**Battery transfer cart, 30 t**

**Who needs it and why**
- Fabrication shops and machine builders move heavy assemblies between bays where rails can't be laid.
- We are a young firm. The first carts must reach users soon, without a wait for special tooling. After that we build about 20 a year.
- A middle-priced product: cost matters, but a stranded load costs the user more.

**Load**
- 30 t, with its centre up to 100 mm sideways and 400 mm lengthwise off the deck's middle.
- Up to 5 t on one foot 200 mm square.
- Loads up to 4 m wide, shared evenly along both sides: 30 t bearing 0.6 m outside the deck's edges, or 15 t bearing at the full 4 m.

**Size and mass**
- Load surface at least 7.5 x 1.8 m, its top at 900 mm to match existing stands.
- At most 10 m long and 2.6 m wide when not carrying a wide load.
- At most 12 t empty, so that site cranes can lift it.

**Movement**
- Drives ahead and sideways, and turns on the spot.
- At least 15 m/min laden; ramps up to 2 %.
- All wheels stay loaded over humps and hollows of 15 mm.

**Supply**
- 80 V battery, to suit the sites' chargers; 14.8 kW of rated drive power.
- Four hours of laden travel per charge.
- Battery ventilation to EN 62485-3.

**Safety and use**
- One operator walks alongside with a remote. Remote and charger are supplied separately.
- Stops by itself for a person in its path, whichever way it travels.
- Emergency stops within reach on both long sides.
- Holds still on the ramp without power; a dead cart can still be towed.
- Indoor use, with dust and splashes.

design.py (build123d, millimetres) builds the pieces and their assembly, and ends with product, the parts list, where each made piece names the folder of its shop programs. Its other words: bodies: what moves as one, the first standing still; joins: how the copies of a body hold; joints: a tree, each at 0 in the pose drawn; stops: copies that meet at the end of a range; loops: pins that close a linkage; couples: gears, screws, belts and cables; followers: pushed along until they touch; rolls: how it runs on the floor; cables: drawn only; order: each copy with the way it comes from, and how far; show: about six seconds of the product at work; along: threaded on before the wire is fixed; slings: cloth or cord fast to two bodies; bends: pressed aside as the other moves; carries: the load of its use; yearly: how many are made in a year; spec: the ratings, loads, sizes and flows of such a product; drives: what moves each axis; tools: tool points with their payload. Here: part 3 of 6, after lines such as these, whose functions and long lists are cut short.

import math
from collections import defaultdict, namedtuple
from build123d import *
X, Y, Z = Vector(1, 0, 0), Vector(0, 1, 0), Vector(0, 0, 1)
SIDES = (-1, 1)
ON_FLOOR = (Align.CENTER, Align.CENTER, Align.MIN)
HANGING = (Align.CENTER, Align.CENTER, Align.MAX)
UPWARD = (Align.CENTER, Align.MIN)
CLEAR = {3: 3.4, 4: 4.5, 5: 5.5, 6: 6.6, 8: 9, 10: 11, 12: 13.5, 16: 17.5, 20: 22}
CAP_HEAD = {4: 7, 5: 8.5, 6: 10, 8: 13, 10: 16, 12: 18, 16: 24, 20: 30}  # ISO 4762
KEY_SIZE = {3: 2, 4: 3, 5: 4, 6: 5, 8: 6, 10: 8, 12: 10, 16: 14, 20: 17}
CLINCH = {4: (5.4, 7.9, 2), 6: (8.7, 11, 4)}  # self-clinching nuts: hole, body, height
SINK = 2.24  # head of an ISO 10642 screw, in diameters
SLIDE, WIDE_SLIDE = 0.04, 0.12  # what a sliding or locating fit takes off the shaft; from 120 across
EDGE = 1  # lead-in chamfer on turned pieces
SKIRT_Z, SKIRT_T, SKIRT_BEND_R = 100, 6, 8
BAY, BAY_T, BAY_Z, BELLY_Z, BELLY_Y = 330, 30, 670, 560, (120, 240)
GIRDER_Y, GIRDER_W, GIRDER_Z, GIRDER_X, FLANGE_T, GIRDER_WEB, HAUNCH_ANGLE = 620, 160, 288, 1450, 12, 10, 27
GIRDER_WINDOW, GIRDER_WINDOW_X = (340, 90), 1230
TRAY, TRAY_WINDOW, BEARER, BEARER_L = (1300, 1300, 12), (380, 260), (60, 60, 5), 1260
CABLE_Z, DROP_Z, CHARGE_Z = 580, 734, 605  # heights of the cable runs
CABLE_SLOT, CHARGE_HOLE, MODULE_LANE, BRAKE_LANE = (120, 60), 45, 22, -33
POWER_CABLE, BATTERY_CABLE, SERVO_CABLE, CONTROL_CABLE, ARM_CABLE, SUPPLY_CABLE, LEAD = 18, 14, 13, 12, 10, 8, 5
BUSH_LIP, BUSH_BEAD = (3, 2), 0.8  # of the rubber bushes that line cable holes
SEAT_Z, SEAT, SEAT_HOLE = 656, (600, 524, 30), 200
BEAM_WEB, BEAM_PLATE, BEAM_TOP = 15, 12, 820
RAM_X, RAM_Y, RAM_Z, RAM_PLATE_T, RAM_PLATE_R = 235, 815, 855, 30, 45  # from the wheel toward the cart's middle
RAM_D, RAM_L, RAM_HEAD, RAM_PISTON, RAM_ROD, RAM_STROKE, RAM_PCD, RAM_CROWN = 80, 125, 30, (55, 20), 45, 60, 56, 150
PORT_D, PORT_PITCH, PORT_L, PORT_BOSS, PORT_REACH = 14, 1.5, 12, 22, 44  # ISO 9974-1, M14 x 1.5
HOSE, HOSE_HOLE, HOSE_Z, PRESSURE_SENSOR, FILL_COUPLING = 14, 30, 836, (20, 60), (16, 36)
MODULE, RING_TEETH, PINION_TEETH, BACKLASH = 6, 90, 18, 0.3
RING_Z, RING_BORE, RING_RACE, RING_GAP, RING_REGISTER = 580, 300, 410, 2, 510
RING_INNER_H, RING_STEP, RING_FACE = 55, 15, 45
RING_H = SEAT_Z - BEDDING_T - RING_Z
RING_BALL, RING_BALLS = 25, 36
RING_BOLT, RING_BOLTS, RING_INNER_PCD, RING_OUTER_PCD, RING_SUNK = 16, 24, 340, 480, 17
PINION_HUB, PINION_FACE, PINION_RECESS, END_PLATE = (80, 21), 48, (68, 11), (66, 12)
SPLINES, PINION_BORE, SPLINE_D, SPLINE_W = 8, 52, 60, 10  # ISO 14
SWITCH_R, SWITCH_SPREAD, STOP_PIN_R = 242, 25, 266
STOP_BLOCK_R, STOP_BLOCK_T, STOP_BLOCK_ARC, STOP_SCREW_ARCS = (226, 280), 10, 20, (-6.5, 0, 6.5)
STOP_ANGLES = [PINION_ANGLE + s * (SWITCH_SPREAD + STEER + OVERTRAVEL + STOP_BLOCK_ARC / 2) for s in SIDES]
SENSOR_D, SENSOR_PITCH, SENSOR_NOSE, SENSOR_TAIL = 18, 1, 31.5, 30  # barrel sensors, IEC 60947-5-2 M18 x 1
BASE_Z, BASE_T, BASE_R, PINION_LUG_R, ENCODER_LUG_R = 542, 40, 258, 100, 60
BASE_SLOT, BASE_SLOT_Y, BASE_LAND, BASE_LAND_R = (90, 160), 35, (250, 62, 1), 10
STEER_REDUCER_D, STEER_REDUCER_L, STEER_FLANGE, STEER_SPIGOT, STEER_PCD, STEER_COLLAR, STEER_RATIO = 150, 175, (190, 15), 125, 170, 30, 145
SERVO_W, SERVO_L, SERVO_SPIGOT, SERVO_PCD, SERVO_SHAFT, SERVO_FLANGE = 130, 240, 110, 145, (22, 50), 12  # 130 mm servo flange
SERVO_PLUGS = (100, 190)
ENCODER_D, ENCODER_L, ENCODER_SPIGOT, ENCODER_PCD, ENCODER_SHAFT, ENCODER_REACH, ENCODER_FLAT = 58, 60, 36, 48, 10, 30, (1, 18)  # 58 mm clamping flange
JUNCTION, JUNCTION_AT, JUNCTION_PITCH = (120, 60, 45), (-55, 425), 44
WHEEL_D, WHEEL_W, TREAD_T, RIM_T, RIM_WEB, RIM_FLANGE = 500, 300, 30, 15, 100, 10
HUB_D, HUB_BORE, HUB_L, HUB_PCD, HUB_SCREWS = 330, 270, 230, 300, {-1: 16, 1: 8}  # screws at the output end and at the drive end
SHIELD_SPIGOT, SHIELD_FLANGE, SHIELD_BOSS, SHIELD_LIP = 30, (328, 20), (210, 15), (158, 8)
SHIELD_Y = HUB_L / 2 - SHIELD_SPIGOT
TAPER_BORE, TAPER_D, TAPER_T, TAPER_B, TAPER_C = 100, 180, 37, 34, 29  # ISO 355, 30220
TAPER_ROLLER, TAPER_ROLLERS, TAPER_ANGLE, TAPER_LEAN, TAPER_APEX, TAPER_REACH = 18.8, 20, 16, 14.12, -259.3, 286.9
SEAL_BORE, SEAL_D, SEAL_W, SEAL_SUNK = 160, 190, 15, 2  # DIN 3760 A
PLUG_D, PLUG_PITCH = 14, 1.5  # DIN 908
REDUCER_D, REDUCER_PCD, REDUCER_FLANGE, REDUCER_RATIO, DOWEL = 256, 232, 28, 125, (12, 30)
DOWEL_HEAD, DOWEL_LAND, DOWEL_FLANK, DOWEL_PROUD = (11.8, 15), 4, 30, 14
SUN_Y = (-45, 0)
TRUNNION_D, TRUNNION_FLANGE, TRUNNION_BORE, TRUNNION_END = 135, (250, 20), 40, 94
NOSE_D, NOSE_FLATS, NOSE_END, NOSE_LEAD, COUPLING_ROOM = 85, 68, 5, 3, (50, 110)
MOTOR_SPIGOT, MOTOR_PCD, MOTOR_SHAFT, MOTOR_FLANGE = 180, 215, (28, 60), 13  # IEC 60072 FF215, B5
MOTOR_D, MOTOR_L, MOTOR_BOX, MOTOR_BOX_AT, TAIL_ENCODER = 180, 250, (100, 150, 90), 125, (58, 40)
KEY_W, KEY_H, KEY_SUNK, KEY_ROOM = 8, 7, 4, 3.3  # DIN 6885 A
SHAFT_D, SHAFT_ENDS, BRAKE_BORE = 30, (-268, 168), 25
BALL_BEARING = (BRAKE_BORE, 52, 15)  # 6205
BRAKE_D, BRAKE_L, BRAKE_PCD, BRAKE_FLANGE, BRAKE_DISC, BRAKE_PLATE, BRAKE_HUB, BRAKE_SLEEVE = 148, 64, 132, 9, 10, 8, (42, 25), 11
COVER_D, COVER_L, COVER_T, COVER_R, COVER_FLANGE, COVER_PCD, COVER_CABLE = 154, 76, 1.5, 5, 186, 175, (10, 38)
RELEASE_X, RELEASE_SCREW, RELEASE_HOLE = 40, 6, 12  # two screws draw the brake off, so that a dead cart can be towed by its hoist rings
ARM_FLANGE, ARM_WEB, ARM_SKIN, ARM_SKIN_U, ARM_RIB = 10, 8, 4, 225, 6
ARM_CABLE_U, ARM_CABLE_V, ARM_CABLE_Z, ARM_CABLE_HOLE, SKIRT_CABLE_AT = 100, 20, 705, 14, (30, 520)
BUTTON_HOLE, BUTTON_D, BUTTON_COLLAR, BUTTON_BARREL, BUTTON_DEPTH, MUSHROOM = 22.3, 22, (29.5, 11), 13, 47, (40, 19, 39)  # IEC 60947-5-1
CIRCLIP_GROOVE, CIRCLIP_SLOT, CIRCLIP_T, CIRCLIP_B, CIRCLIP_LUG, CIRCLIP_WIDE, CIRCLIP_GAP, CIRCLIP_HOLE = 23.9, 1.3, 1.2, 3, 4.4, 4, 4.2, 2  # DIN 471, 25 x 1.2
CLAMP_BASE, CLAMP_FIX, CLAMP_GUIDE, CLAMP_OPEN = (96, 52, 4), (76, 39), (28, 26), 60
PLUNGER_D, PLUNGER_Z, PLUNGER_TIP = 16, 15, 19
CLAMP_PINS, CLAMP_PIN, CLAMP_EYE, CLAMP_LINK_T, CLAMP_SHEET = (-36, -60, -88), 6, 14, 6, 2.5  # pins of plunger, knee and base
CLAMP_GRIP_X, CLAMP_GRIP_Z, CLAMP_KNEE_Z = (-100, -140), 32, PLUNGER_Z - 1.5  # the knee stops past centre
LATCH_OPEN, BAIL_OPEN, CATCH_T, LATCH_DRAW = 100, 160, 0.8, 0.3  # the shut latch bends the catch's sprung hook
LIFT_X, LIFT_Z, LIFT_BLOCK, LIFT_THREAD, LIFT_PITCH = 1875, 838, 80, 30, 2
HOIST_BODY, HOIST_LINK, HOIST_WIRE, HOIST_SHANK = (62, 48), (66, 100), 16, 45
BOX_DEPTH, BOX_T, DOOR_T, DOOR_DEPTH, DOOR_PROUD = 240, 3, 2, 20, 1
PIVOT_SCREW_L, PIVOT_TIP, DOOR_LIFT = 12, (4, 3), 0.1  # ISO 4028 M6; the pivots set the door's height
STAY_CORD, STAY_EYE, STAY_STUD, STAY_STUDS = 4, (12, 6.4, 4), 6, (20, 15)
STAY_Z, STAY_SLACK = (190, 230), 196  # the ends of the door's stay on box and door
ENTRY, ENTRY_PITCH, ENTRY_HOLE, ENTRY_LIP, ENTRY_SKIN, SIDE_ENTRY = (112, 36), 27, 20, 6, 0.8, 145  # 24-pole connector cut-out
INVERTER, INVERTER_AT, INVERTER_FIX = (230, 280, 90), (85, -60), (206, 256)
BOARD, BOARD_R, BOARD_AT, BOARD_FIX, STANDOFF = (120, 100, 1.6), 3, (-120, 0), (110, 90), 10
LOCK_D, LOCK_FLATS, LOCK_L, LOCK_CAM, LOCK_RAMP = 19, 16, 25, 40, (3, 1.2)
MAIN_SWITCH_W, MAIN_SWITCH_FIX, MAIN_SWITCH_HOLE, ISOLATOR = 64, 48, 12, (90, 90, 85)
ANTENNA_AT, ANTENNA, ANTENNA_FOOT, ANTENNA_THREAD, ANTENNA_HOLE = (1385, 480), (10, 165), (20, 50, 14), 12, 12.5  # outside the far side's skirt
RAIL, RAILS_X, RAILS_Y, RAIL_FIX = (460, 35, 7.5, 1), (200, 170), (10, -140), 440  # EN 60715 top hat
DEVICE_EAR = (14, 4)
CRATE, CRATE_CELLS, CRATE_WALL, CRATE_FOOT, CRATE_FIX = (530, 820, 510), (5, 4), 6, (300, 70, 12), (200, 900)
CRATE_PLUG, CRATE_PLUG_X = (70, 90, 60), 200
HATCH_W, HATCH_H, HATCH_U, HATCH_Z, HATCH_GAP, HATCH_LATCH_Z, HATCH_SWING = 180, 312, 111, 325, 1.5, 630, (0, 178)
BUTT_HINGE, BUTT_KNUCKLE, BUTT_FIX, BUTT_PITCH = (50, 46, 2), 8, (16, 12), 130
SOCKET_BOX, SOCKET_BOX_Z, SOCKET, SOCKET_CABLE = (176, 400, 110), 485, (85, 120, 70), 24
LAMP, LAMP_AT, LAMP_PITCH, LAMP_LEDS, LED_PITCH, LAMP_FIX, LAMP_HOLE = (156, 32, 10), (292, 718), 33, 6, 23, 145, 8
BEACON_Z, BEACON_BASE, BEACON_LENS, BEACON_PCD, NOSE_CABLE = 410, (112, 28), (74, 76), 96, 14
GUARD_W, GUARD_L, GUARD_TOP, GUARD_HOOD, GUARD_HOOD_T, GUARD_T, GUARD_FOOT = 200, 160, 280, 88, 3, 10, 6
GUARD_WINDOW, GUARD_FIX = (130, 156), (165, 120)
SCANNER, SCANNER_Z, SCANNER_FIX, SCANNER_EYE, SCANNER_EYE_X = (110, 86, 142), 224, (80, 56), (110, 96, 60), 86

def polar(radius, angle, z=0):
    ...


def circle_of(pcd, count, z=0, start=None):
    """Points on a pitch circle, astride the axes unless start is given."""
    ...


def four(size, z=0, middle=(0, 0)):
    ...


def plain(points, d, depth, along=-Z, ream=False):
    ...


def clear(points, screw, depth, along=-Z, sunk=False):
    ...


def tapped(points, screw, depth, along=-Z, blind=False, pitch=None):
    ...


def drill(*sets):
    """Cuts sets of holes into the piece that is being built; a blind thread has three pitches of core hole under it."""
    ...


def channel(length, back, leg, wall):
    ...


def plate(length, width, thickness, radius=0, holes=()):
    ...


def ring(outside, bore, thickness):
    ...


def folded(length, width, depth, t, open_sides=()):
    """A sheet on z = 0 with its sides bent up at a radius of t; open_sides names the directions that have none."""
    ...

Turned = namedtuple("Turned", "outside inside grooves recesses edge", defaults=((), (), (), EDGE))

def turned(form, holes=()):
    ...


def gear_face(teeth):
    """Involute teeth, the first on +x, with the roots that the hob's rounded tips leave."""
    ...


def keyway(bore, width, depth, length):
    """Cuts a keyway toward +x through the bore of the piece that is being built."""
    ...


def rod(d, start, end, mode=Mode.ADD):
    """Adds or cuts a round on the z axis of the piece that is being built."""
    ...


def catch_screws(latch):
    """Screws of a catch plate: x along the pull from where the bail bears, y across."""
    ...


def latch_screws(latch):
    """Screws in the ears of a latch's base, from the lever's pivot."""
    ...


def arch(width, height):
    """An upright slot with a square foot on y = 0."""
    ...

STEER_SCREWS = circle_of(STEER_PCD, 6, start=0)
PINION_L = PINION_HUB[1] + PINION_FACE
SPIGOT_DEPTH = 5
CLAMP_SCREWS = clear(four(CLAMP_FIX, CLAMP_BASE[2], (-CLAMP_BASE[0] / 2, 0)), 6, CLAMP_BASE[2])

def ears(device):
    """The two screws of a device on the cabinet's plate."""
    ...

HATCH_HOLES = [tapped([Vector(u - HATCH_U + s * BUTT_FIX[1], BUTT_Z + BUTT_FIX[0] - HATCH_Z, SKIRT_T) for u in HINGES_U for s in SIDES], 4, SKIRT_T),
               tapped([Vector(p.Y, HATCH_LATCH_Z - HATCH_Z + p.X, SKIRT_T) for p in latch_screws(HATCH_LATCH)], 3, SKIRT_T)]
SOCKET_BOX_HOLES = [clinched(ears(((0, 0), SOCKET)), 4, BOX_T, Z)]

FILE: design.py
GUARD_HOLES = [tapped(four(GUARD_FIX, GUARD_T), 8, GUARD_T)]


def make_hatch():
    with BuildPart() as hatch:
        extrude(arch(HATCH_W, HATCH_H), SKIRT_T)
        drill(*HATCH_HOLES)
    return hatch.part


def make_socket_box():
    with BuildPart() as box:
        add(folded(*SOCKET_BOX, BOX_T))
        drill(plain([Vector()], SOCKET_CABLE, BOX_T, Z), *SOCKET_BOX_HOLES)
    return box.part


def make_guard_frame():
    with BuildPart() as frame:
        with BuildSketch():
            RectangleRounded(GUARD_W + 10, GUARD_TOP - SKIRT_Z, 4)
            with Locations((0, 2)):
                RectangleRounded(*GUARD_WINDOW, 4, mode=Mode.SUBTRACT)
        extrude(amount=GUARD_T)
        drill(*GUARD_HOLES)
    return frame.part


def make_guard_hood():
    return folded(GUARD_W, GUARD_L, GUARD_HOOD, GUARD_HOOD_T, (-Y,))


def make_guard_foot():
    with BuildPart() as foot:
        with BuildSketch() as outline:
            Rectangle(GUARD_W - 20, GUARD_L, align=UPWARD)
            fillet(outline.vertices().group_by(Axis.Y)[-1], 60)
        extrude(amount=GUARD_FOOT)
    return foot.part


# ---------------------------------------------------------------- bought: fasteners

def socket(d, top, depth):
    with BuildSketch(Plane.XY.offset(top), mode=Mode.PRIVATE) as hexagon:
        RegularPolygon(d / 2, 6, major_radius=False)
    extrude(hexagon.sketch, -depth, mode=Mode.SUBTRACT)


def screw(d, length, head, key):
    """head: its outline as (r, z), from the shank to the top."""
    lead = min(0.1 * d, 0.6)
    with BuildPart() as fastener:
        with BuildSketch(Plane.XZ):
            Polygon((0, -length), (d / 2 - lead, -length), (d / 2, lead - length), *head, (0, head[-1][1]), align=None)
        revolve(axis=Axis.Z)
        socket(key, head[-1][1], 0.4 * d)
    return fastener.part


def cap_screw(d, length):
    return screw(d, length, [(d / 2, 0), (CAP_HEAD[d] / 2, 0), (CAP_HEAD[d] / 2, 0.9 * d), (CAP_HEAD[d] / 2 - 0.1 * d, d)], KEY_SIZE[d])


def sunk_screw(d, length):
    return screw(d, length, [(d / 2, (1 - SINK) * d / 2), (SINK * d / 2, 0)], 0.65 * d)


def button_screw(d, length):
    return screw(d, length, [(d / 2, 0), (0.95 * d, 0), (0.95 * d, 0.1 * d), (0.78 * d, 0.35 * d), (0.45 * d, 0.55 * d)], 0.6 * d)


def set_screw(d, length):
    return screw(d, length, [(d / 2, 0)], d / 2)


def dowel(d, length):
    return turned(Turned([(d, length)], edge=0.1 * d))


def make_circlip_ring():
    inner = CIRCLIP_GROOVE / 2  # it sits on the groove's floor
    across = CIRCLIP_GAP / 2 + CIRCLIP_WIDE / 2  # from the middle to a plier hole
    with BuildPart() as ring:
        with BuildSketch() as flat:
            with Locations((0, 0.2 * CIRCLIP_B)):
                Circle(inner + 0.8 * CIRCLIP_B)  # off centre: the ring thins towards its lugs
            with Locations((-across, -0.6 * inner), (across, -0.6 * inner)):
                Rectangle(CIRCLIP_WIDE, inner + CIRCLIP_LUG, align=(Align.CENTER, Align.MAX))
            Circle(inner + CIRCLIP_LUG, mode=Mode.INTERSECT)
            Circle(inner, mode=Mode.SUBTRACT)
            Rectangle(CIRCLIP_GAP, inner + 2 * CIRCLIP_LUG, align=(Align.CENTER, Align.MAX), mode=Mode.SUBTRACT)
            fillet(flat.vertices(), 0.15 * CIRCLIP_B)
            down = math.sqrt((inner + CIRCLIP_LUG - CIRCLIP_HOLE) ** 2 - across**2)
            with Locations((-across, -down), (across, -down)):
                Circle(CIRCLIP_HOLE / 2, mode=Mode.SUBTRACT)  # for the pliers
        extrude(amount=CIRCLIP_T)
    return ring.part


def parallel_key(length):
    with BuildPart() as key:
        with BuildSketch():
            SlotOverall(length, KEY_W)
        extrude(amount=KEY_H)
    return key.part


def hex_nut(bore, flats, height):
    with BuildPart() as nut:
        with BuildSketch():
            RegularPolygon(flats / 2, 6, major_radius=False)
            Circle(bore / 2, mode=Mode.SUBTRACT)
        extrude(amount=height)
    return nut.part


def clinch_nut(d):
    shank, body, height = CLINCH[d]
    with BuildPart() as nut:
        rod(body, 0, height)
        rod(shank, -0.9, 0)
        Hole(d / 2)
    return nut.part


def clinch_stud(length):
    with BuildPart() as stud:
        rod(STAY_STUD, 0, length)
        chamfer(stud.edges().group_by(Axis.Z)[-1], 0.6)
    return stud.part


def make_stay_nut():
    with BuildPart() as nut:
        add(hex_nut(STAY_STUD, 10, 5.2))
        add(ring(9, STAY_STUD, 7))  # nylon insert
    return nut.part


def make_door_pivot():
    with BuildPart() as pivot:
        rod(6, PIVOT_TIP[1] - PIVOT_SCREW_L, 0)
        rod(PIVOT_TIP[0], -PIVOT_SCREW_L, 0)
        socket(3, 0, 3)
    return pivot.part


def make_standoff():
    with BuildPart() as post:
        with BuildSketch():
            RegularPolygon(2.75, 6, major_radius=False)
        extrude(amount=STANDOFF)
        rod(3, -6, 0)
        rod(3, STANDOFF - 6, STANDOFF, Mode.SUBTRACT)
    return post.part


def make_hoist_ring():
    """Its link hangs toward -y."""
    (d, high), (width, length) = HOIST_BODY, HOIST_LINK
    with BuildPart() as hoist:
        add(turned(Turned([(d, 8), (0.7 * d, high - 16), (d - 6, 8)], edge=2)))
        rod(LIFT_THREAD, -HOIST_SHANK, 0)
        with BuildSketch(Plane.XY.offset(high)):
            RegularPolygon(15, 6, major_radius=False)
        extrude(amount=12)
        with BuildSketch(Plane.XY.offset((high - HOIST_WIRE) / 2)):
            with Locations((0, -length / 2 - 4)):
                SlotOverall(length, width, rotation=90)
                SlotOverall(length - 2 * HOIST_WIRE, width - 2 * HOIST_WIRE, rotation=90, mode=Mode.SUBTRACT)
        link = extrude(amount=HOIST_WIRE, mode=Mode.PRIVATE)
        add(link.fillet(0.45 * HOIST_WIRE, link.edges().filter_by(Plane.XY)))
    return hoist.part


# ---------------------------------------------------------------- bought: rams and their fittings

PORT_AT = Vector(-PORT_REACH, 0, HOSE_Z - RAM_Z)
RAM_HOLES = [tapped(circle_of(RAM_PCD, 4), 8, 18), tapped([PORT_AT], PORT_D, PORT_L + 2, X, pitch=PORT_PITCH)]


def make_ram_case():
    """It hangs from z = 0; the hose's port points to +x, and a second port to -x."""
    with BuildPart() as case:
        rod(RAM_D, -RAM_L, 0)
        chamfer(case.edges().group_by(Axis.Z)[0], 2)
        with Locations(Location((0, 0, PORT_AT.Z), (0, 90, 0))):
            Cylinder(PORT_BOSS / 2, 2 * PORT_REACH)
        rod(RAM_PISTON[0], -RAM_HEAD - RAM_PISTON[1] - RAM_STROKE, -RAM_HEAD, Mode.SUBTRACT)
        rod(RAM_ROD, -RAM_L, -RAM_HEAD, Mode.SUBTRACT)
        drill(*RAM_HOLES)
    return case.part


def make_ram_plunger():
    """At mid stroke."""
    top, foot = -RAM_HEAD - RAM_STROKE / 2, SEAT_Z + SEAT[2] - RAM_Z
    with BuildPart() as plunger:
        rod(RAM_PISTON[0] - SLIDE, top - RAM_PISTON[1], top)
        rod(RAM_ROD - SLIDE, foot - 1, top)
        with Locations(Location((0, 0, foot + RAM_CROWN), (90, 0, 0))):
            Sphere(RAM_CROWN, mode=Mode.INTERSECT)
    return plunger.part


def port_fitting(d, length):
    """Its hexagon bears on z = 0."""
    with BuildPart() as fitting:
        rod(PORT_D, -PORT_L, 0)
        rod(d, 0, length)
        chamfer(fitting.edges().group_by(Axis.Z)[-1], EDGE)
        with BuildSketch():
            RegularPolygon(PORT_BOSS / 2, 6, major_radius=False)
        extrude(amount=10)
    return fitting.part


# ---------------------------------------------------------------- bought: slewing ring and steering drive

BALL_Z = (RING_STEP + RING_INNER_H) / 2
OUTER_RING_HOLES = [tapped(circle_of(RING_OUTER_PCD, RING_BOLTS, RING_H), RING_BOLT, 32),
                    tapped([polar(SWITCH_R, angle + arc, RING_STEP) for angle in STOP_ANGLES for arc in STOP_SCREW_ARCS], 10, 18, Z)]
INNER_RING_SCREWS = clear(circle_of(RING_INNER_PCD, RING_BOLTS, RING_INNER_H - RING_SUNK), RING_BOLT, RING_INNER_H - RING_SUNK)
SERVO_SCREWS = circle_of(SERVO_PCD, 4)
STEER_REDUCER_HOLES = [clear([p - Z * STEER_FLANGE[1] for p in STEER_SCREWS], 10, STEER_FLANGE[1], Z), tapped([p - Z * STEER_REDUCER_L for p in SERVO_SCREWS], 8, 18, Z)]
STEER_SHAFT_TOP = STEER_COLLAR + PINION_L - PINION_RECESS[1] - 0.5
STEER_OUTPUT_HOLES = [tapped([Z * STEER_SHAFT_TOP], 12, 28)]
STEER_STAGE = -60  # where the reducer's input meets its output
ENCODER_HOLES = [tapped(circle_of(ENCODER_PCD, 3, 0, 90), 4, 8)]
JUNCTION_FLOOR = 10


def make_slewing_inner_ring():
    with BuildPart() as race:
        add(turned(Turned([(RING_RACE - 2 * RING_GAP - WIDE_SLIDE, RING_INNER_H)], [(RING_BORE, RING_INNER_H)])))
        with Locations((0, 0, BALL_Z)):
            Torus(RING_RACE / 2, RING_BALL / 2 + 0.02, mode=Mode.SUBTRACT)
        with Locations(*circle_of(RING_INNER_PCD, RING_BOLTS, RING_INNER_H)):
            CounterBoreHole(CLEAR[RING_BOLT] / 2, CAP_HEAD[RING_BOLT] / 2 + 1, RING_SUNK)
        with Locations(*[Location((s * RING_BORE / 2, 0, BALL_Z), (0, 90, 0)) for s in SIDES]):
            Cylinder(5.5, 10)
            Cylinder(3.2, 26)  # grease nipples
    return race.part


def make_slewing_outer_ring():
    with BuildPart() as race:
        with BuildSketch(Plane.XY.offset(RING_STEP)):
            add(gear_face(RING_TEETH))
        extrude(amount=RING_FACE)
        rod(RING_REGISTER - WIDE_SLIDE, RING_STEP, RING_H)
        Hole(RING_RACE / 2 + RING_GAP)
        with Locations((0, 0, BALL_Z)):
            Torus(RING_RACE / 2, RING_BALL / 2 + 0.02, mode=Mode.SUBTRACT)
        drill(*OUTER_RING_HOLES)
    return race.part


def make_slewing_balls():
    with BuildPart() as row:
        with Locations((0, 0, BALL_Z - 4)):
            add(ring(RING_RACE + RING_GAP, RING_RACE - RING_GAP, 8))  # cage
        with Locations((0, 0, BALL_Z)):
            with PolarLocations(RING_RACE / 2, RING_BALLS, 180 / RING_BALLS):
                Sphere(RING_BALL / 2)
    return row.part


def make_slewing_seal():
    with BuildPart() as lip:
        with Locations((0, 0, RING_STEP - 3.3)):
            add(ring(RING_RACE + 14, RING_RACE - 2 * RING_GAP - 1, 4))  # stretched on the inner ring, and pressed against the outer
    return lip.part


def make_steering_reducer_case():
    adapter = 30 - STEER_REDUCER_L
    with BuildPart() as case:
        rod(STEER_SPIGOT - SLIDE, 0, STEER_COLLAR - 2)
        chamfer(case.edges().group_by(Axis.Z)[-1], EDGE)
        rod(STEER_FLANGE[0], -STEER_FLANGE[1], 0)
        rod(STEER_REDUCER_D, adapter, 0)
        with BuildSketch(Plane.XY.offset(adapter)):
            RectangleRounded(SERVO_W, SERVO_W, 10)
        extrude(amount=-adapter - STEER_REDUCER_L)
        rod(70.1, STEER_STAGE - 0.1, STEER_COLLAR, Mode.SUBTRACT)
        rod(40.1, -STEER_REDUCER_L, STEER_STAGE, Mode.SUBTRACT)
        rod(SERVO_SPIGOT, -STEER_REDUCER_L, 7 - STEER_REDUCER_L, Mode.SUBTRACT)
        drill(*STEER_REDUCER_HOLES)
    return case.part


def make_steering_reducer_output():
    with BuildPart() as shaft:
        rod(70, STEER_STAGE, STEER_COLLAR)
        rod(PINION_BORE - SLIDE / 2, STEER_COLLAR, STEER_SHAFT_TOP)
        rod(20.1, STEER_STAGE, STEER_STAGE + 20, Mode.SUBTRACT)
        with BuildSketch(Plane.XY.offset(STEER_COLLAR)):
            with PolarLocations(0, SPLINES // 2, angular_range=180):
                Rectangle(SPLINE_D - 1, SPLINE_W - SLIDE)
        extrude(amount=STEER_SHAFT_TOP - STEER_COLLAR - EDGE)
        drill(*STEER_OUTPUT_HOLES)
    return shaft.part


def make_steering_reducer_input():
    with BuildPart() as hub:
        rod(40, 5.1 - STEER_REDUCER_L, STEER_STAGE - 0.1)
        rod(20, STEER_STAGE - 1, STEER_STAGE + 19)  # sun
        rod(SERVO_SHAFT[0], -STEER_REDUCER_L, SERVO_SHAFT[1] + 2 - STEER_REDUCER_L, Mode.SUBTRACT)
        with Locations((0, 0, -STEER_REDUCER_L)):
            keyway(SERVO_SHAFT[0], 6, 2.8, SERVO_SHAFT[1] + 2)
    return hub.part


def motor_rotor(shaft, core, length, key):
    """Its shaft stands out from z = 0."""
    with BuildPart() as rotor:
        rod(shaft[0] - SLIDE / 2, 0, shaft[1])
        rod(shaft[0] + 2, 15 - length, 0)
        rod(core, 50 - length, -40)
        with BuildSketch(Plane.YZ):
            with Locations((0, shaft[1] / 2 + 2)):
                SlotOverall(shaft[1] - 12, key[0] - SLIDE, rotation=90)
        extrude(amount=shaft[0] / 2 + key[1] - 0.3)
    return rotor.part


def rotor_room(shaft, core, length):
    rod(shaft[0] + 2.1, 14.5 - length, 10, Mode.SUBTRACT)
    rod(core + 1, 49.9 - length, -39.9, Mode.SUBTRACT)


def make_steering_motor():
    with BuildPart() as motor:
        with BuildSketch():
            RectangleRounded(SERVO_W, SERVO_W, 10)
        extrude(amount=-SERVO_FLANGE)
        with BuildSketch():
            Rectangle(SERVO_W - 2, SERVO_W - 2)
            Rectangle(SERVO_W - 4, SERVO_W - 4, rotation=45, mode=Mode.INTERSECT)
        extrude(amount=-SERVO_L)
        rod(SERVO_SPIGOT - SLIDE, 0, 5)
        with Locations(*[Location((0, SERVO_W / 2, -z), (90, 0, 0)) for z in SERVO_PLUGS]):
            Cylinder(13, 2 * 25)  # power and feedback plugs
        rotor_room(SERVO_SHAFT, 70, SERVO_L)
        drill(clear(SERVO_SCREWS, 8, SERVO_FLANGE))
    return motor.part


def make_steering_rotor():
    return motor_rotor(SERVO_SHAFT, 70, SERVO_L, (6, 2.8))


def make_steering_encoder():
    with BuildPart() as body:
        rod(ENCODER_D, -ENCODER_L, 0)
        chamfer(body.edges().group_by(Axis.Z)[0], 2)
        rod(ENCODER_SPIGOT, 0, 10)
        rod(ENCODER_SHAFT + 0.05, -25, 10, Mode.SUBTRACT)
        rod(40.2, -25.1, -19.9, Mode.SUBTRACT)
        drill(*ENCODER_HOLES)
    return body.part


def make_encoder_shaft():
    with BuildPart() as shaft:
        rod(ENCODER_SHAFT - SLIDE / 2, -20, ENCODER_REACH)
        with Locations((0, -ENCODER_SHAFT / 2, ENCODER_REACH)):
            Box(ENCODER_SHAFT, 2 * ENCODER_FLAT[0], ENCODER_FLAT[1], align=HANGING, mode=Mode.SUBTRACT)
        rod(40, -25, -20)  # code disc
    return shaft.part


def barrel_sensor(nose):
    """Its nut bears on z = 0."""
    with BuildPart() as sensor:
        rod(SENSOR_D, -nose, SENSOR_TAIL - 8)
        rod(12, 0, SENSOR_TAIL)  # M12 plug
        with BuildSketch():
            RegularPolygon(12, 6, major_radius=False)
        extrude(amount=4)
    return sensor.part


def make_junction_box():
    with BuildPart() as box:
        add(plate(*JUNCTION, 6))
        chamfer(box.edges().group_by(Axis.Z)[-1], 2)
        with Locations(*[(0, s * JUNCTION_PITCH / 2, JUNCTION[2]) for s in SIDES]):
            CounterBoreHole(CLEAR[5] / 2, 5, JUNCTION[2] - JUNCTION_FLOOR)
    return box.part


# ---------------------------------------------------------------- bought: wheel, bearings and traction drive

REDUCER_HOLES = [tapped(circle_of(REDUCER_PCD, 8, -SHIELD_Y), 12, 24, Z), plain(circle_of(REDUCER_PCD, 2, -SHIELD_Y, 90), DOWEL[0], DOWEL[1] / 2, Z)]
BRAKE_SCREWS = clear(circle_of(BRAKE_PCD, 3, BRAKE_L, 30), 6, BRAKE_L)
MOTOR_SCREWS = clear(circle_of(MOTOR_PCD, 4, -MOTOR_FLANGE), 12, MOTOR_FLANGE, Z)


def make_wheel_rim():
    outer, inner, seat = WHEEL_D / 2 - TREAD_T, HUB_D / 2, HUB_L / 2 - RIM_FLANGE
    half = [(inner, seat), (inner + RIM_T, seat), (inner + RIM_T + 4, RIM_WEB / 2), (outer - RIM_T - 6, RIM_WEB / 2), (outer - RIM_T, WHEEL_W / 2), (outer, WHEEL_W / 2)]
    with BuildPart() as rim:
        with BuildSketch(Plane.XZ):
            Polygon(*[(r, -z) for r, z in half], *half[::-1], align=None)
        revolve(axis=Axis.Z)
        with Locations((0, 0, -HUB_L / 2)):
            add(ring(HUB_D + 2 * RIM_T, HUB_BORE + 2, RIM_FLANGE))  # clamped between hub and output shield
        drill(clear(circle_of(HUB_PCD, HUB_SCREWS[-1], -seat), 12, RIM_FLANGE))
    return rim.part


def make_wheel_tread():
    with BuildPart() as tread:
        Cylinder(WHEEL_D / 2, WHEEL_W)
        fillet(tread.edges().filter_by(GeomType.CIRCLE), 10)
        Hole(WHEEL_D / 2 - TREAD_T)
    return tread.part


def make_bearing_cup():
    slope = math.tan(math.radians(TAPER_ANGLE))
    with BuildPart() as cup:
        rod(TAPER_D, 0, TAPER_C)
        fillet(cup.edges().group_by(Axis.Z)[0], 2.5)
        Cone(0.04 - TAPER_APEX * slope, 0.04 + (TAPER_C - TAPER_APEX) * slope, TAPER_C, align=ON_FLOOR, mode=Mode.SUBTRACT)
    return cup.part


def make_bearing_rollers():
    taper, length, reach = math.tan(math.radians(TAPER_ANGLE - TAPER_LEAN)), 0.68 * TAPER_B, polar(TAPER_REACH, TAPER_LEAN)
    with BuildPart() as row:
        with Locations(*[Rot(0, 0, 360 * k / TAPER_ROLLERS) * Pos(0, 0, TAPER_APEX) * Rot(0, TAPER_LEAN, 0) * Pos(0, 0, TAPER_REACH) for k in range(TAPER_ROLLERS)]):
            Cone(*[(TAPER_REACH + s * length / 2) * taper for s in SIDES], length)
        with Locations((0, 0, TAPER_APEX + reach.X - 2)):
            add(ring(2 * reach.Y + 2, 2 * reach.Y - 2, 4))  # cage
    return row.part


def make_bearing_cone():
    slope = math.tan(math.radians(2 * TAPER_LEAN - TAPER_ANGLE))
    low, high = TAPER_T - 0.93 * TAPER_B, TAPER_T - 0.125 * TAPER_B  # the raceway lies between two ribs
    small, large = [(z - TAPER_APEX) * slope - 0.02 for z in (low, high)]
    ribs = small + 0.12 * TAPER_ROLLER, large + 0.35 * TAPER_ROLLER
    with BuildPart() as cone:
        with BuildSketch(Plane.XZ):
            Polygon((TAPER_BORE / 2, TAPER_T - TAPER_B), (ribs[0], TAPER_T - TAPER_B), (ribs[0], low), (small, low), (large, high), (ribs[1], high), (ribs[1], TAPER_T),
                    (TAPER_BORE / 2 + 2, TAPER_T), (TAPER_BORE / 2, TAPER_T - 2), align=None)
        revolve(axis=Axis.Z)
    return cone.part


def make_hub_seal():
    outer, lip = SEAL_D / 2, SEAL_BORE / 2 - 0.3
    with BuildPart() as seal:
        with BuildSketch(Plane.XZ):
            Polygon((outer, 0), (outer, SEAL_W), (lip + 2, SEAL_W), (lip + 2, 8), (lip, 4), (lip + 2, 1), (lip + 5, 1), (lip + 5, SEAL_W - 3), (outer - 3, SEAL_W - 3), (outer - 3, 0), align=None)
        revolve(axis=Axis.Z)
    return seal.part


def o_ring(bore, cord):
    with BuildPart() as seal:
        Torus((bore + cord) / 2, cord / 2)
    return seal.part


def make_grease_plug():
    with BuildPart() as plug:
        rod(19, 0, 3)
        rod(PLUG_D, -12, 0)
        socket(6, 3, 7)
    return plug.part


def make_dowel():
    """A diamond pin: its tip on z = 0, its lands toward +x and -x."""
    (d, length), slope = DOWEL_HEAD, math.tan(math.radians(DOWEL_FLANK))
    waist = (DOWEL_LAND + slope * math.sqrt(d ** 2 - DOWEL_LAND ** 2)) / 2
    with BuildPart() as pin:
        add(turned(Turned([DOWEL_HEAD, (DOWEL[0], DOWEL[1] - length)])))
        with BuildSketch():
            Circle(d)
            Polygon((waist / slope, 0), (0, waist), (-waist / slope, 0), (0, -waist), align=None, mode=Mode.SUBTRACT)
        extrude(amount=length, mode=Mode.SUBTRACT)
    return pin.part


def make_wheel_reducer_case():
    """Its ring gear; z runs along the axle from the wheel's middle."""
    start = REDUCER_FLANGE - SHIELD_Y + 0.1
    with BuildPart() as case:
        rod(REDUCER_D - 6, start, SHIELD_Y - 30)
        rod(2 * NOSE_D, start, SHIELD_Y - 5)
        rod(70.1, start, SUN_Y[0] - 0.1, Mode.SUBTRACT)
        rod(50.1, start, SUN_Y[1] + 0.1, Mode.SUBTRACT)
        rod(TRUNNION_BORE, start, NOSE_END, Mode.SUBTRACT)
        with BuildSketch(Plane.XY.offset(NOSE_END)):
            Circle(NOSE_D / 2)
            Rectangle(NOSE_FLATS + SLIDE, NOSE_D + 1, mode=Mode.INTERSECT)
        extrude(amount=SHIELD_Y, mode=Mode.SUBTRACT)
        chamfer(case.faces().sort_by(Axis.Z)[-1].inner_wires()[0].edges(), NOSE_LEAD)  # leads the trunnion's flats in
    return case.part


def make_wheel_reducer_output():
    with BuildPart() as carrier:
        rod(REDUCER_D, -SHIELD_Y, REDUCER_FLANGE - SHIELD_Y)
        rod(SHIELD_LIP[0] - SLIDE, -SHIELD_Y - 4, -SHIELD_Y)  # pilot
        rod(70, -SHIELD_Y, SUN_Y[0] - 0.2)
        Hole(TRUNNION_BORE / 2)
        drill(*REDUCER_HOLES)
    return carrier.part


def make_wheel_reducer_input():
    with BuildPart() as sun:
        rod(50, *SUN_Y)
        Hole(MOTOR_SHAFT[0] / 2)
        keyway(MOTOR_SHAFT[0], KEY_W, KEY_ROOM, SHIELD_Y)
    return sun.part

def make_traction_motor():
    """Its terminal box stands toward +y."""
    with BuildPart() as motor:
        rod(TRUNNION_FLANGE[0], -MOTOR_FLANGE, 0)
        rod(MOTOR_SPIGOT - SLIDE, 0, SPIGOT_DEPTH - 1)
        rod(MOTOR_D - 20, -MOTOR_L, 0)
        with BuildSketch(Plane.XY.offset(-2 * MOTOR_FLANGE)):
            with PolarLocations(MOTOR_D / 2 - 7, 20, 9):
                Rectangle(14, 5)
        extrude(amount=4 * MOTOR_FLANGE - MOTOR_L)
        with BuildSketch(Plane.XZ.offset(20 - MOTOR_D / 2)):
            with Locations((0, -MOTOR_BOX_AT)):
                RectangleRounded(*MOTOR_BOX[:2], 10)
        extrude(amount=-MOTOR_BOX[2] - 20)
        rotor_room(MOTOR_SHAFT, 100, MOTOR_L)
        drill(MOTOR_SCREWS)
    return motor.part


def make_traction_rotor():
    return motor_rotor(MOTOR_SHAFT, 100, MOTOR_L, (KEY_W, KEY_ROOM))


def make_motor_encoder():
    with BuildPart() as encoder:
        rod(TAIL_ENCODER[0], -MOTOR_L - TAIL_ENCODER[1], -MOTOR_L)
        chamfer(encoder.edges().group_by(Axis.Z)[0], 2)
    return encoder.part


def make_shaft_bearing_outer():
    bore, d, width = BALL_BEARING
    with BuildPart() as race:
        add(turned(Turned([(d, width)], [(d - 8, width)], edge=0.3)))
        with Locations((0, 0, width / 2)):
            Torus((bore + d) / 4, 4.02, mode=Mode.SUBTRACT)
    return race.part


def make_shaft_bearing_inner():
    bore, d, width = BALL_BEARING
    with BuildPart() as race:
        add(ring(bore + 8.6, bore, width))
        with Locations((0, 0, width / 2)):
            with PolarLocations((bore + d) / 4, 9, 20):
                Sphere(4)
    return race.part


def make_brake_body():
    armature = BRAKE_FLANGE + BRAKE_DISC
    with BuildPart() as body:
        rod(BRAKE_D, armature + BRAKE_PLATE, BRAKE_L)
        chamfer(body.edges().group_by(Axis.Z)[-1], 1.5)
        rod(BRAKE_D - 3, armature, armature + BRAKE_PLATE)
        rod(BRAKE_D, 0, BRAKE_FLANGE)
        with Locations(*BRAKE_SCREWS.points):
            Cylinder(BRAKE_SLEEVE / 2, BRAKE_L, align=HANGING)
        with Locations(*[(s * RELEASE_X, 0, BRAKE_L) for s in SIDES]):
            add(cap_screw(RELEASE_SCREW, BRAKE_L - armature - BRAKE_PLATE))
        Hole(BRAKE_HUB[0] / 2 + 0.5)
        drill(BRAKE_SCREWS)
    return body.part


def make_brake_disc():
    with BuildPart() as disc:
        rod(BRAKE_PCD - BRAKE_SLEEVE - 2, BRAKE_FLANGE, BRAKE_FLANGE + BRAKE_DISC)
        rod(BRAKE_HUB[0], BRAKE_FLANGE, BRAKE_FLANGE + BRAKE_HUB[1])
        Hole(BRAKE_BORE / 2 + 0.01)
        keyway(BRAKE_BORE, KEY_W, KEY_ROOM, BRAKE_L)
    return disc.part


# ---------------------------------------------------------------- bought: latches, hinges and locks

def across(x, z, d, width, mode=Mode.ADD):
    """Adds or cuts a round along y."""
    with Locations(Location((x, 0, z), (90, 0, 0))):
        Cylinder(d / 2, width, mode=mode)


def make_clamp_base():
    with BuildPart() as base:
        with Locations((-CLAMP_BASE[0] / 2, 0, 0)):
            add(plate(*CLAMP_BASE, 5))
        with BuildSketch(Plane.YZ):
            add(arch(CLAMP_GUIDE[1], PLUNGER_Z + CLAMP_GUIDE[1] / 2))
            with Locations((0, PLUNGER_Z)):
                Circle(PLUNGER_D / 2 + 0.05, mode=Mode.SUBTRACT)
        extrude(amount=-CLAMP_GUIDE[0])
        with BuildSketch(Plane.XZ):
            with Locations((CLAMP_PINS[2], 0)):
                add(arch(CLAMP_EYE, PLUNGER_Z + CLAMP_EYE / 2))
        extrude(amount=CLAMP_LINK_T, both=True)
        with Locations((CLAMP_PINS[2], 0, CLAMP_BASE[2])):
            Box(CLAMP_EYE, CLAMP_LINK_T + 0.4, 2 * CLAMP_EYE, align=ON_FLOOR, mode=Mode.SUBTRACT)
        across(CLAMP_PINS[2], PLUNGER_Z, CLAMP_PIN, 2 * CLAMP_LINK_T + 2)  # rivet
        with Locations((CLAMP_PINS[1], 0, 0)):
            Box(CLAMP_PIN, PLUNGER_D + 2 * CLAMP_SHEET, CLAMP_KNEE_Z - CLAMP_EYE / 2, align=ON_FLOOR)  # stops the knee
        drill(CLAMP_SCREWS)
    return base.part


def make_clamp_plunger():
    with BuildPart() as plunger:
        with BuildSketch(Plane.YZ.offset(PLUNGER_TIP)):
            with Locations((0, PLUNGER_Z)):
                Circle(PLUNGER_D / 2)
        extrude(amount=CLAMP_PINS[0] - CLAMP_EYE / 2 - PLUNGER_TIP)
        chamfer(plunger.edges().group_by(Axis.X)[-1], 2.5)  # draws the arm into place
        across(CLAMP_PINS[0], PLUNGER_Z, CLAMP_PIN, PLUNGER_D + 2 * CLAMP_SHEET + 2)  # rivet
    return plunger.part


def make_clamp_lever():
    spine = [(CLAMP_PINS[0], PLUNGER_Z), (CLAMP_PINS[1], CLAMP_KNEE_Z), *[(x, CLAMP_GRIP_Z) for x in CLAMP_GRIP_X]]
    inside = PLUNGER_D + 0.4
    with BuildPart() as lever:
        with BuildSketch(Plane.XZ):
            for start, end in zip(spine, spine[1:]):
                SlotCenterPoint((Vector(start) + Vector(end)) / 2, end, CLAMP_EYE)
        extrude(amount=inside / 2 + CLAMP_SHEET, both=True)
        Box(-2 * CLAMP_GRIP_X[0], inside, 2 * CLAMP_GRIP_Z, align=ON_FLOOR, mode=Mode.SUBTRACT)
        across(CLAMP_PINS[0], PLUNGER_Z, CLAMP_PIN + 0.1, CLAMP_BASE[1], Mode.SUBTRACT)
        across(CLAMP_PINS[1], CLAMP_KNEE_Z, CLAMP_PIN, inside + 2 * CLAMP_SHEET + 2)  # rivet
    return lever.part


def make_clamp_link():
    knee, foot = Vector(CLAMP_PINS[1], CLAMP_KNEE_Z), Vector(CLAMP_PINS[2], PLUNGER_Z)
    with BuildPart() as link:
        with BuildSketch(Plane.XZ):
            SlotCenterPoint((knee + foot) / 2, knee, CLAMP_EYE - 2)
        extrude(amount=CLAMP_LINK_T / 2, both=True)
        for pin in (knee, foot):
            across(pin.X, pin.Y, CLAMP_PIN + 0.1, CLAMP_BASE[1], Mode.SUBTRACT)
    return link.part


def latch_base(latch):
    t, nose = latch.sheet, 0.6 * latch.pivot
    wide = latch.width - 2 * latch.wire - 2 * t - 2.2
    with BuildPart() as base:
        with BuildSketch():
            with Locations((nose, 0)):
                RectangleRounded(nose + 0.4 * latch.length, wide, t, align=(Align.MAX, Align.CENTER))
            with Locations((latch_screws(latch)[0].X, 0)):
                SlotCenterToCenter(2 * latch_screws(latch)[1].Y, 2.6 * latch.screw, rotation=90)
        extrude(amount=t)
        with BuildSketch(Plane.XZ):
            add(arch(2 * nose - 2 * t, latch.pivot + nose - t))
        extrude(amount=wide / 2, both=True)
        with Locations((0, 0, t)):
            Box(latch.length, wide - 2 * t, latch.length, align=ON_FLOOR, mode=Mode.SUBTRACT)
        across(0, latch.pivot, latch.screw, wide + 2 * t + 1)  # rivet
        drill(clear(latch_screws(latch), latch.screw, t, Z))
    return base.part


def latch_lever(latch):
    t, nose = latch.sheet, 0.75 * latch.pivot
    wide, top, tail = latch.width - 2 * latch.wire - 2, latch.pivot + nose, latch.reach + latch.wire - latch.length
    with BuildPart() as lever:
        with BuildSketch(Plane.XZ):
            with BuildLine():
                Polyline((0, top), (0.85 * tail, top), (tail, top + 2 * t), (tail, top + t), (0.85 * tail, top - t), (-latch.crank - latch.wire, latch.bail - latch.wire), (0, latch.pivot - nose))
                ThreePointArc((0, latch.pivot - nose), (nose, latch.pivot), (0, top))
            make_face()
        extrude(amount=wide / 2, both=True)
        with Locations((0, 0, top - t)):
            Box(2 * latch.length, wide - 2 * t, top, align=HANGING, mode=Mode.SUBTRACT)
        Box(latch.length, wide - 2 * t, 2 * top, align=(Align.MIN, Align.CENTER, Align.MIN), mode=Mode.SUBTRACT)
        across(0, latch.pivot, latch.screw + 0.1, latch.width, Mode.SUBTRACT)
        across(-latch.crank, latch.bail, latch.wire + 0.1, latch.width, Mode.SUBTRACT)
    return lever.part


def latch_bail(latch):
    y, front, back = (latch.width - latch.wire) / 2, latch.reach + latch.wire / 2, -latch.crank - latch.wire
    with BuildPart() as bail:
        with BuildLine():
            path = FilletPolyline(*[(x, s * y, latch.bail) for x, s in ((back, -1), (front, -1), (front, 1), (back, 1))], radius=0.6 * latch.wire)
        with BuildSketch(Plane((back, -y, latch.bail), z_dir=X)):
            Circle(latch.wire / 2)
        sweep(path=path)
        across(-latch.crank, latch.bail, latch.wire - 0.1, 2 * y)
    return bail.part


def catch_plate(latch):
    t, top = CATCH_T, latch.bail + 0.6 * latch.wire
    with BuildPart() as catch:
        with BuildSketch():
            with Locations((-t, 0)):
                RectangleRounded(4 * latch.screw + t, latch.width, 1.5 * t, align=(Align.MIN, Align.CENTER))
        extrude(amount=t)
        with BuildSketch(Plane.XZ):
            Polygon((-t, 0), (0, 0), (0, top - 0.3 * latch.wire), (0.7 * latch.wire, top + t), (0.7 * latch.wire - t, top + 1.6 * t), (-t, top - 0.1 * latch.wire), align=None)
        extrude(amount=latch.width / 2 - latch.wire - 0.5, both=True)  # its hook fills the bail, so that it holds sideways too
        drill(clear(catch_screws(latch), latch.screw, t, Z))
    return catch.part


def hinge_leaf(side):
    """The pin runs along x; the fixed leaf, at -y, carries it in its two outer knuckles."""
    length, width, t = BUTT_HINGE
    with BuildPart() as leaf:
        with Locations((0, side * width / 4, 0)):
            Box(length, width / 2, t, align=ON_FLOOR)
        with Locations(Location((0, 0, BUTT_KNUCKLE / 2), (0, 90, 0))):
            Cylinder(BUTT_KNUCKLE / 2 + 0.3, length, mode=Mode.SUBTRACT)
            for middle, span in [(0, 0.4 * length - 0.2)] if side > 0 else [(s * 0.35 * length, 0.3 * length) for s in SIDES]:
                with Locations((0, 0, middle)):
                    Cylinder(BUTT_KNUCKLE / 2, span)
                    with Locations((BUTT_KNUCKLE / 2 - t / 2, side * width / 4, 0)):
                        Box(t, width / 2, span)
            Cylinder(2.05 if side > 0 else 2, length, mode=Mode.SUBTRACT if side > 0 else Mode.ADD)
        drill(clear([Vector(s * BUTT_FIX[1], side * BUTT_FIX[0], t) for s in SIDES], 4, t))
    return leaf.part


def make_door_stay():
    """A cord with an eye at each end, as it lies slack toward -x."""
    half, (eye, _, high) = (STAY_Z[1] - STAY_Z[0]) / 2, STAY_EYE
    with BuildPart() as stay:
        with BuildLine():
            path = FilletPolyline(*[(x, s * half, high / 2) for x, s in ((1 - eye / 2, -1), (-STAY_SLACK, -1), (-STAY_SLACK, 1), (1 - eye / 2, 1))], radius=3 * STAY_CORD)
        with BuildSketch(Plane(path @ 0, z_dir=path % 0)):
            Circle(STAY_CORD / 2 - 0.1)
        sweep(path=path)
        with Locations(*[(0, s * half, 0) for s in SIDES]):
            add(ring(*STAY_EYE))
    return stay.part


def make_lock_barrel():
    with BuildPart() as barrel:
        rod(LOCK_D, -LOCK_L, 0)
        Box(2 * LOCK_D, LOCK_FLATS, 2 * LOCK_L, mode=Mode.INTERSECT)
        rod(LOCK_D + 9, 0, 4)
        chamfer(barrel.edges().group_by(Axis.Z)[-1], 1.5)
        Hole(6.55)
    return barrel.part


def make_lock_cam():
    with BuildPart() as cam:
        with BuildSketch(Plane.XY.offset(-LOCK_L - 0.1)):
            with Locations(((LOCK_CAM - LOCK_FLATS / 2) / 2, 0)):
                RectangleRounded(LOCK_CAM + LOCK_FLATS / 2, LOCK_FLATS, 4)
        extrude(amount=-2)
        top = cam.faces().sort_by(Axis.Z)[-1]
        chamfer(top.edges(), *LOCK_RAMP, reference=top)  # its ramp draws the door home
        rod(13, -LOCK_L - 1, 4)
        Box(2.3, 8, 30, mode=Mode.SUBTRACT)  # keyway
    return cam.part


# ---------------------------------------------------------------- bought: controls, lamps and sensors

MAIN_SWITCH_SCREWS = four((MAIN_SWITCH_FIX,) * 2)
MAIN_SWITCH_PLATE = 6
MAIN_SWITCH_HOLES = [tapped([p - Z * DOOR_T for p in MAIN_SWITCH_SCREWS], 4, 12)]
SCANNER_HOLES = [tapped(four(SCANNER_FIX), 5, 12, Z)]
BEACON_FLANGE = 10
LEDS = [Vector((k - (LAMP_LEDS - 1) / 2) * LED_PITCH, 0, 0) for k in range(LAMP_LEDS)]
LAMP_FLOOR = 4


def make_button_barrel():
    with BuildPart() as barrel:
        rod(BUTTON_COLLAR[0], 0, BUTTON_COLLAR[1])
        chamfer(barrel.edges().group_by(Axis.Z)[-1], 1.5)
        rod(BUTTON_D, -BUTTON_BARREL, 0)
        rod(BUTTON_D - 2, 4, BUTTON_COLLAR[1], Mode.SUBTRACT)
    return barrel.part


def make_button_contacts():
    with BuildPart() as contacts:
        with Locations((0, 0, -BUTTON_BARREL)):
            Box(BUTTON_COLLAR[0], BUTTON_COLLAR[0], 6, align=HANGING)
            with GridLocations(10, 0, 2, 1):
                Box(9.7, 38, BUTTON_DEPTH - BUTTON_BARREL, align=HANGING)
    return contacts.part


def make_stop_mushroom():
    d, high, rise = MUSHROOM
    with BuildPart() as head:
        rod(d, rise - high, rise)
        fillet(head.edges().group_by(Axis.Z)[-1], high / 2)
        rod(BUTTON_D - 2, 4, rise - high)
    return head.part


def make_button_cap():
    with BuildPart() as cap:
        rod(BUTTON_D - 2, 4, BUTTON_COLLAR[1] + 3)
        fillet(cap.edges().group_by(Axis.Z)[-1], 1.5)
    return cap.part


def make_switch_key():
    with BuildPart() as key:
        rod(BUTTON_D - 2, 4, BUTTON_COLLAR[1] + 1)
        with BuildSketch(Plane.YZ):
            with Locations((0, BUTTON_COLLAR[1] + 11)):
                RectangleRounded(24, 21, 7)
        extrude(amount=2, both=True)
    return key.part


def make_main_switch_plate():
    return plate(MAIN_SWITCH_W, MAIN_SWITCH_W, MAIN_SWITCH_PLATE, 4, [clear(MAIN_SWITCH_SCREWS, 4, MAIN_SWITCH_PLATE, Z), plain([Vector()], 8, MAIN_SWITCH_PLATE, Z)])


def make_main_switch_knob():
    with BuildPart() as knob:
        rod(48, MAIN_SWITCH_PLATE, MAIN_SWITCH_PLATE + 10)
        with BuildSketch(Plane.XY.offset(MAIN_SWITCH_PLATE + 10)):
            SlotOverall(48, 14, rotation=90)
        extrude(amount=16, taper=4)
        rod(8, -14, MAIN_SWITCH_PLATE)
    return knob.part


def make_main_switch_body():
    with BuildPart() as body:
        with BuildSketch(Plane.XY.offset(-DOOR_T)):
            RectangleRounded(*ISOLATOR[:2], 3)
        extrude(amount=-ISOLATOR[2])
        rod(8, -14, 0, Mode.SUBTRACT)
        drill(*MAIN_SWITCH_HOLES)
    return body.part


def make_lamp_bar():
    with BuildPart() as bar:
        add(plate(*LAMP, 3))
        with Locations(*[p + Z * LAMP[2] for p in LEDS]):
            Hole(LED_PITCH / 2 - 3)
        Box(LAMP_LEDS * LED_PITCH - 4, LED_PITCH, 2, align=ON_FLOOR, mode=Mode.SUBTRACT)
        with Locations(*[(s * LAMP_FIX / 2, 0, LAMP[2]) for s in SIDES]):
            CounterBoreHole(CLEAR[3] / 2, 3.2, LAMP[2] - LAMP_FLOOR)
    return bar.part


def make_lamp_lenses():
    with BuildPart() as lenses:
        with Locations(*LEDS):
            Cylinder(LED_PITCH / 2 - 3, LAMP[2] + 4, align=ON_FLOOR)
        fillet(lenses.edges().group_by(Axis.Z)[-1], 4)
        Box(LAMP_LEDS * LED_PITCH - 4, LED_PITCH, 2, align=ON_FLOOR)
    return lenses.part


def make_beacon_base():
    with BuildPart() as base:
        add(turned(Turned([(BEACON_BASE[0], BEACON_FLANGE + 6), (BEACON_LENS[0] + 8, BEACON_BASE[1] - BEACON_FLANGE - 6)], edge=3)))
        with Locations(*circle_of(BEACON_PCD, 3, BEACON_FLANGE + 6, 90)):
            CounterBoreHole(CLEAR[5] / 2, 5, 6)
    return base.part


def make_beacon_lens():
    d, high = BEACON_LENS
    with BuildPart() as lens:
        with Locations((0, 0, BEACON_BASE[1])):
            Cone(d / 2, d / 2 - 3, high, align=ON_FLOOR)
        fillet(lens.edges().group_by(Axis.Z)[-1], 8)
        rod(d - 14, BEACON_BASE[1], BEACON_BASE[1] + high - 4, Mode.SUBTRACT)
    return lens.part


def make_scanner_housing():
    """Its back lies on z = 0, and y is up."""
    with BuildPart() as housing:
        Box(*SCANNER, align=ON_FLOOR)
        fillet(housing.edges().filter_by(Axis.Y).group_by(Axis.Z)[-1], SCANNER[0] / 2 - 5)
        drill(*SCANNER_HOLES)
    return housing.part


def make_scanner_window():
    top, bottom, high = SCANNER_EYE
    with BuildPart() as window:
        with Locations(Location((0, -SCANNER[1] / 2, SCANNER_EYE_X), (90, 0, 0))):
            Cone(top / 2, bottom / 2, high - 10, align=ON_FLOOR)
    return window.part


def make_scanner_cap():
    _, bottom, high = SCANNER_EYE
    with BuildPart() as cap:
        with Locations(Location((0, 10 - high - SCANNER[1] / 2, SCANNER_EYE_X), (90, 0, 0))):
            Cylinder(bottom / 2 + 3, 10, align=ON_FLOOR)
        fillet(cap.edges().group_by(Axis.Y)[0], 3)
    return cap.part


def make_antenna():
    """A whip that stands up along y from an elbow."""
    (d, length), (foot, reach, shank) = ANTENNA, ANTENNA_FOOT
    with BuildPart() as whip:
        rod(foot, 0, reach + foot / 2)
        fillet(whip.edges().group_by(Axis.Z)[-1], 4)
        with Locations(Location((0, 0, reach), (-90, 0, 0))):
            Cone(d / 2, d / 4, length, align=ON_FLOOR)
        rod(ANTENNA_THREAD, -shank, 0)
    return whip.part


# ---------------------------------------------------------------- bought: supply and drives

ENTRY_HOLES = [(k - 1.5) * ENTRY_PITCH for k in range(4)]
INVERTER_BASE = 8
BUSHES = {"Cable bush": (ARM_CABLE_HOLE, ARM_CABLE, SKIRT_T, BUSH_BEAD), "Arm bush": (ARM_CABLE_HOLE, ARM_CABLE, ARM_FLANGE, BUSH_BEAD),
          "Sensor bush": (ARM_CABLE_HOLE, LEAD, ARM_SKIN, BUSH_BEAD), "Brake bush": (COVER_CABLE[0], LEAD, COVER_T + 0.3, BUSH_BEAD),
          "Bay bush": (CHARGE_HOLE, POWER_CABLE, BAY_T, BUSH_BEAD), "Nose bush": (NOSE_CABLE, ARM_CABLE, SKIRT_T, 0),
          "Lamp bush": (LAMP_HOLE, LEAD, SKIRT_T, 0), "Socket bush": (SOCKET_CABLE, POWER_CABLE, BOX_T, 0),
          "Hose bush": (HOSE_HOLE, HOSE, BAY_T, BUSH_BEAD), "Lead bush": (HOSE_HOLE, LEAD, BAY_T, BUSH_BEAD),
          "Release bush": (RELEASE_HOLE, 0, COVER_T, BUSH_BEAD)}  # those under a fitting end flush
LINERS = {"Beam liner": (CABLE_SLOT, BEAM_WEB), "Bay liner": (CABLE_SLOT, BAY_T), "Girder liner": (GIRDER_WINDOW, GIRDER_WEB), "Base liner": (BASE_SLOT[::-1], BASE_T)}
CRATE_SCREWS = clear(four(CRATE_FIX, CRATE_FOOT[2]), 12, CRATE_FOOT[2])
CRATE_PLUG_Z = CABLE_Z - GIRDER_Z


def make_cable_entry():
    """Its lip lies on z = 0, outside the wall, and its bead snaps behind it. A cable pierces a skin, which grips it; spare ways stay shut."""
    with BuildPart() as entry:
        add(plate(ENTRY[0] + 2 * ENTRY_LIP, ENTRY[1] + 2 * ENTRY_LIP, ENTRY_LIP, ENTRY_LIP))
        Box(*ENTRY, BOX_T, align=HANGING)
        with BuildSketch(Plane.XY.offset(-BOX_T)):
            Rectangle(ENTRY[0] + 1.6, ENTRY[1] + 1.6)
        extrude(amount=-3, taper=25)
        with Locations(*[(x, 0, ENTRY_LIP - ENTRY_SKIN) for x in ENTRY_HOLES]):
            Cylinder(ENTRY_HOLE / 2, 3 * ENTRY_LIP, align=HANGING, mode=Mode.SUBTRACT)
    return entry.part


def cable_bush(hole, cable_d, wall, bead):
    """Its lip lies on z = 0, its shank is squeezed into the hole, and its bead snaps behind the wall."""
    with BuildPart() as bush:
        rod(hole + 2 * BUSH_LIP[0], 0, BUSH_LIP[1])
        rod(hole + 0.4, -wall, 0)
        if bead:
            with Locations((0, 0, -wall)):
                Cone(hole / 2 - bead, hole / 2 + bead, 3 * bead, align=HANGING)
        if cable_d:
            Hole(cable_d / 2 + 0.25)
    return bush.part


def slot_liner(slot, wall):
    """Rubber edging round a cable slot; its lip lies on z = 0."""
    with BuildPart() as liner:
        for grow, reach in ((2 * BUSH_LIP[0], BUSH_LIP[1]), (0.4, -wall)):
            with BuildSketch():
                SlotOverall(*[size + grow for size in slot])
                SlotOverall(*[size - 2 * BUSH_LIP[1] for size in slot], mode=Mode.SUBTRACT)
            extrude(amount=reach)
    return liner.part


def make_tube_plug():
    width, height, wall = BEARER
    with BuildPart() as plug:
        add(plate(width, height, 5, 2 * wall))
        with BuildSketch():
            RectangleRounded(width - 2 * wall + 0.04, height - 2 * wall + 0.04, wall)
            RectangleRounded(width - 2 * wall - 5, height - 2 * wall - 5, wall / 2, mode=Mode.SUBTRACT)
        extrude(amount=-18)
    return plug.part


def make_inverter():
    with BuildPart() as drive:
        Box(INVERTER_FIX[0] - 20, *INVERTER[1:], align=ON_FLOOR)
        fillet(drive.edges().filter_by(Axis.Y).group_by(Axis.Z)[-1], 8)
        add(plate(*INVERTER[:2], INVERTER_BASE, 6, [clear(four(INVERTER_FIX), 6, INVERTER_BASE, Z)]))
    return drive.part


def eared(size):
    """A device that two screws hold."""
    with BuildPart() as device:
        add(plate(*size, 4))
        chamfer(device.edges().group_by(Axis.Z)[-1], 2)
        add(plate(size[0] + 2 * DEVICE_EAR[0], 20, DEVICE_EAR[1], 4, [clear(ears(((0, 0), size)), 4, DEVICE_EAR[1], Z)]))
    return device.part


def make_top_hat_rail():
    length, width, high, t = RAIL
    with BuildPart() as rail:
        add(channel(length, width - 8, high, t))
        with Locations(*[(0, s * (width / 2 - 2.5), high) for s in SIDES]):
            Box(length, 5, t, align=HANGING)
        drill(clear([Vector(s * RAIL_FIX / 2, 0, 0) for s in SIDES], 4, t, Z))
    return rail.part


def railed(size):
    """A device whose two hooks snap over the rail."""
    _, width, high, t = RAIL
    with BuildPart() as device:
        with Locations((0, 0, high)):
            add(plate(*size, 3))
        chamfer(device.edges().group_by(Axis.Z)[-1], 2)
        with BuildSketch(Plane.YZ):
            for s in SIDES:
                hook = [(0, high), (0, high - t), (-0.6, high - t), (0.6, high - 4), (1.2, high - 4), (1.2, high)]
                Polygon(*[(s * (width / 2 + y), z) for y, z in hook[::s]], align=None)
        extrude(amount=size[0] / 2 - 5, both=True)
    return device.part


def make_battery_crate():
    with BuildPart() as crate:
        Box(*CRATE, align=ON_FLOOR)
        offset(amount=-CRATE_WALL, openings=crate.faces().sort_by(Axis.Z)[-1], kind=Kind.INTERSECTION)
        with Locations(*[(0, s * (CRATE[1] + CRATE_FOOT[1]) / 2, 0) for s in SIDES]):
            Box(*CRATE_FOOT, align=ON_FLOOR)
        with Locations(*[Location((s * (CRATE[0] - CRATE_WALL) / 2, y, CRATE[2] - 30), (0, 90, 0)) for s in SIDES for y in (-CRATE[1] / 4, CRATE[1] / 4)]):
            Cylinder(15, CRATE_WALL, mode=Mode.SUBTRACT)  # for the hooks
        drill(CRATE_SCREWS)
    return crate.part


def make_battery_cells():
    pitch = [(CRATE[k] - 2 * CRATE_WALL) / CRATE_CELLS[1 - k] for k in (0, 1)]
    top = CRATE[2] - 60
    with BuildPart() as cells:
        with Locations((0, 0, CRATE_WALL)):
            Box(CRATE[0] - 2 * CRATE_WALL, CRATE[1] - 2 * CRATE_WALL, top - 20, align=ON_FLOOR)
        with Locations((0, 0, top - 20)):
            with GridLocations(*pitch, *CRATE_CELLS[::-1]):
                Box(pitch[0] - 4, pitch[1] - 4, 20, align=ON_FLOOR)
                Cylinder(18, 40, align=ON_FLOOR)  # vent plug
    return cells.part


def make_battery_plug():
    return plate(*CRATE_PLUG, 6)


# ---------------------------------------------------------------- putting it together

PLACES, BODIES = defaultdict(list), defaultdict(list, frame=[])
ORDER, JOINS, JOINTS, LOOPS, STOPS, SLINGS, BENDS, COUPLES, FOLLOWERS, DRIVES, WHEELS, CABLES = ([] for _ in range(12))
HERE, ORIGIN = Location(), Vector()
END_NAME, SIDE_NAME = {-1: "front", 1: "rear"}, {-1: "left", 1: "right"}
CORNERS = [(sx, sy) for sx in SIDES for sy in SIDES]
BEND = 3.1  # a cable's bend radius, in diameters


def facing(origin, z, x=None):
    """A place whose z points the given way; on an upright face its y points up, unless x is given."""
    return Location(Plane(origin, x_dir=(Z.cross(z) if abs(z.Z) < 0.5 else X) if x is None else x, z_dir=z))


def upright(middle, along, thickness):
    """Stands a flat piece up, with its x along a direction and its thickness about middle."""
    return facing(Vector(middle) - along.cross(Z) * thickness / 2, along.cross(Z))


def on_axis(z, way=1):
    return Pos(0, 0, z) * Rot(90 - 90 * way, 0, 0)


def half_turn(way):
    return Rot(0, 0, 90 - 90 * way)


def copies(piece, shape):
    return [place * shape for place in PLACES[piece]]
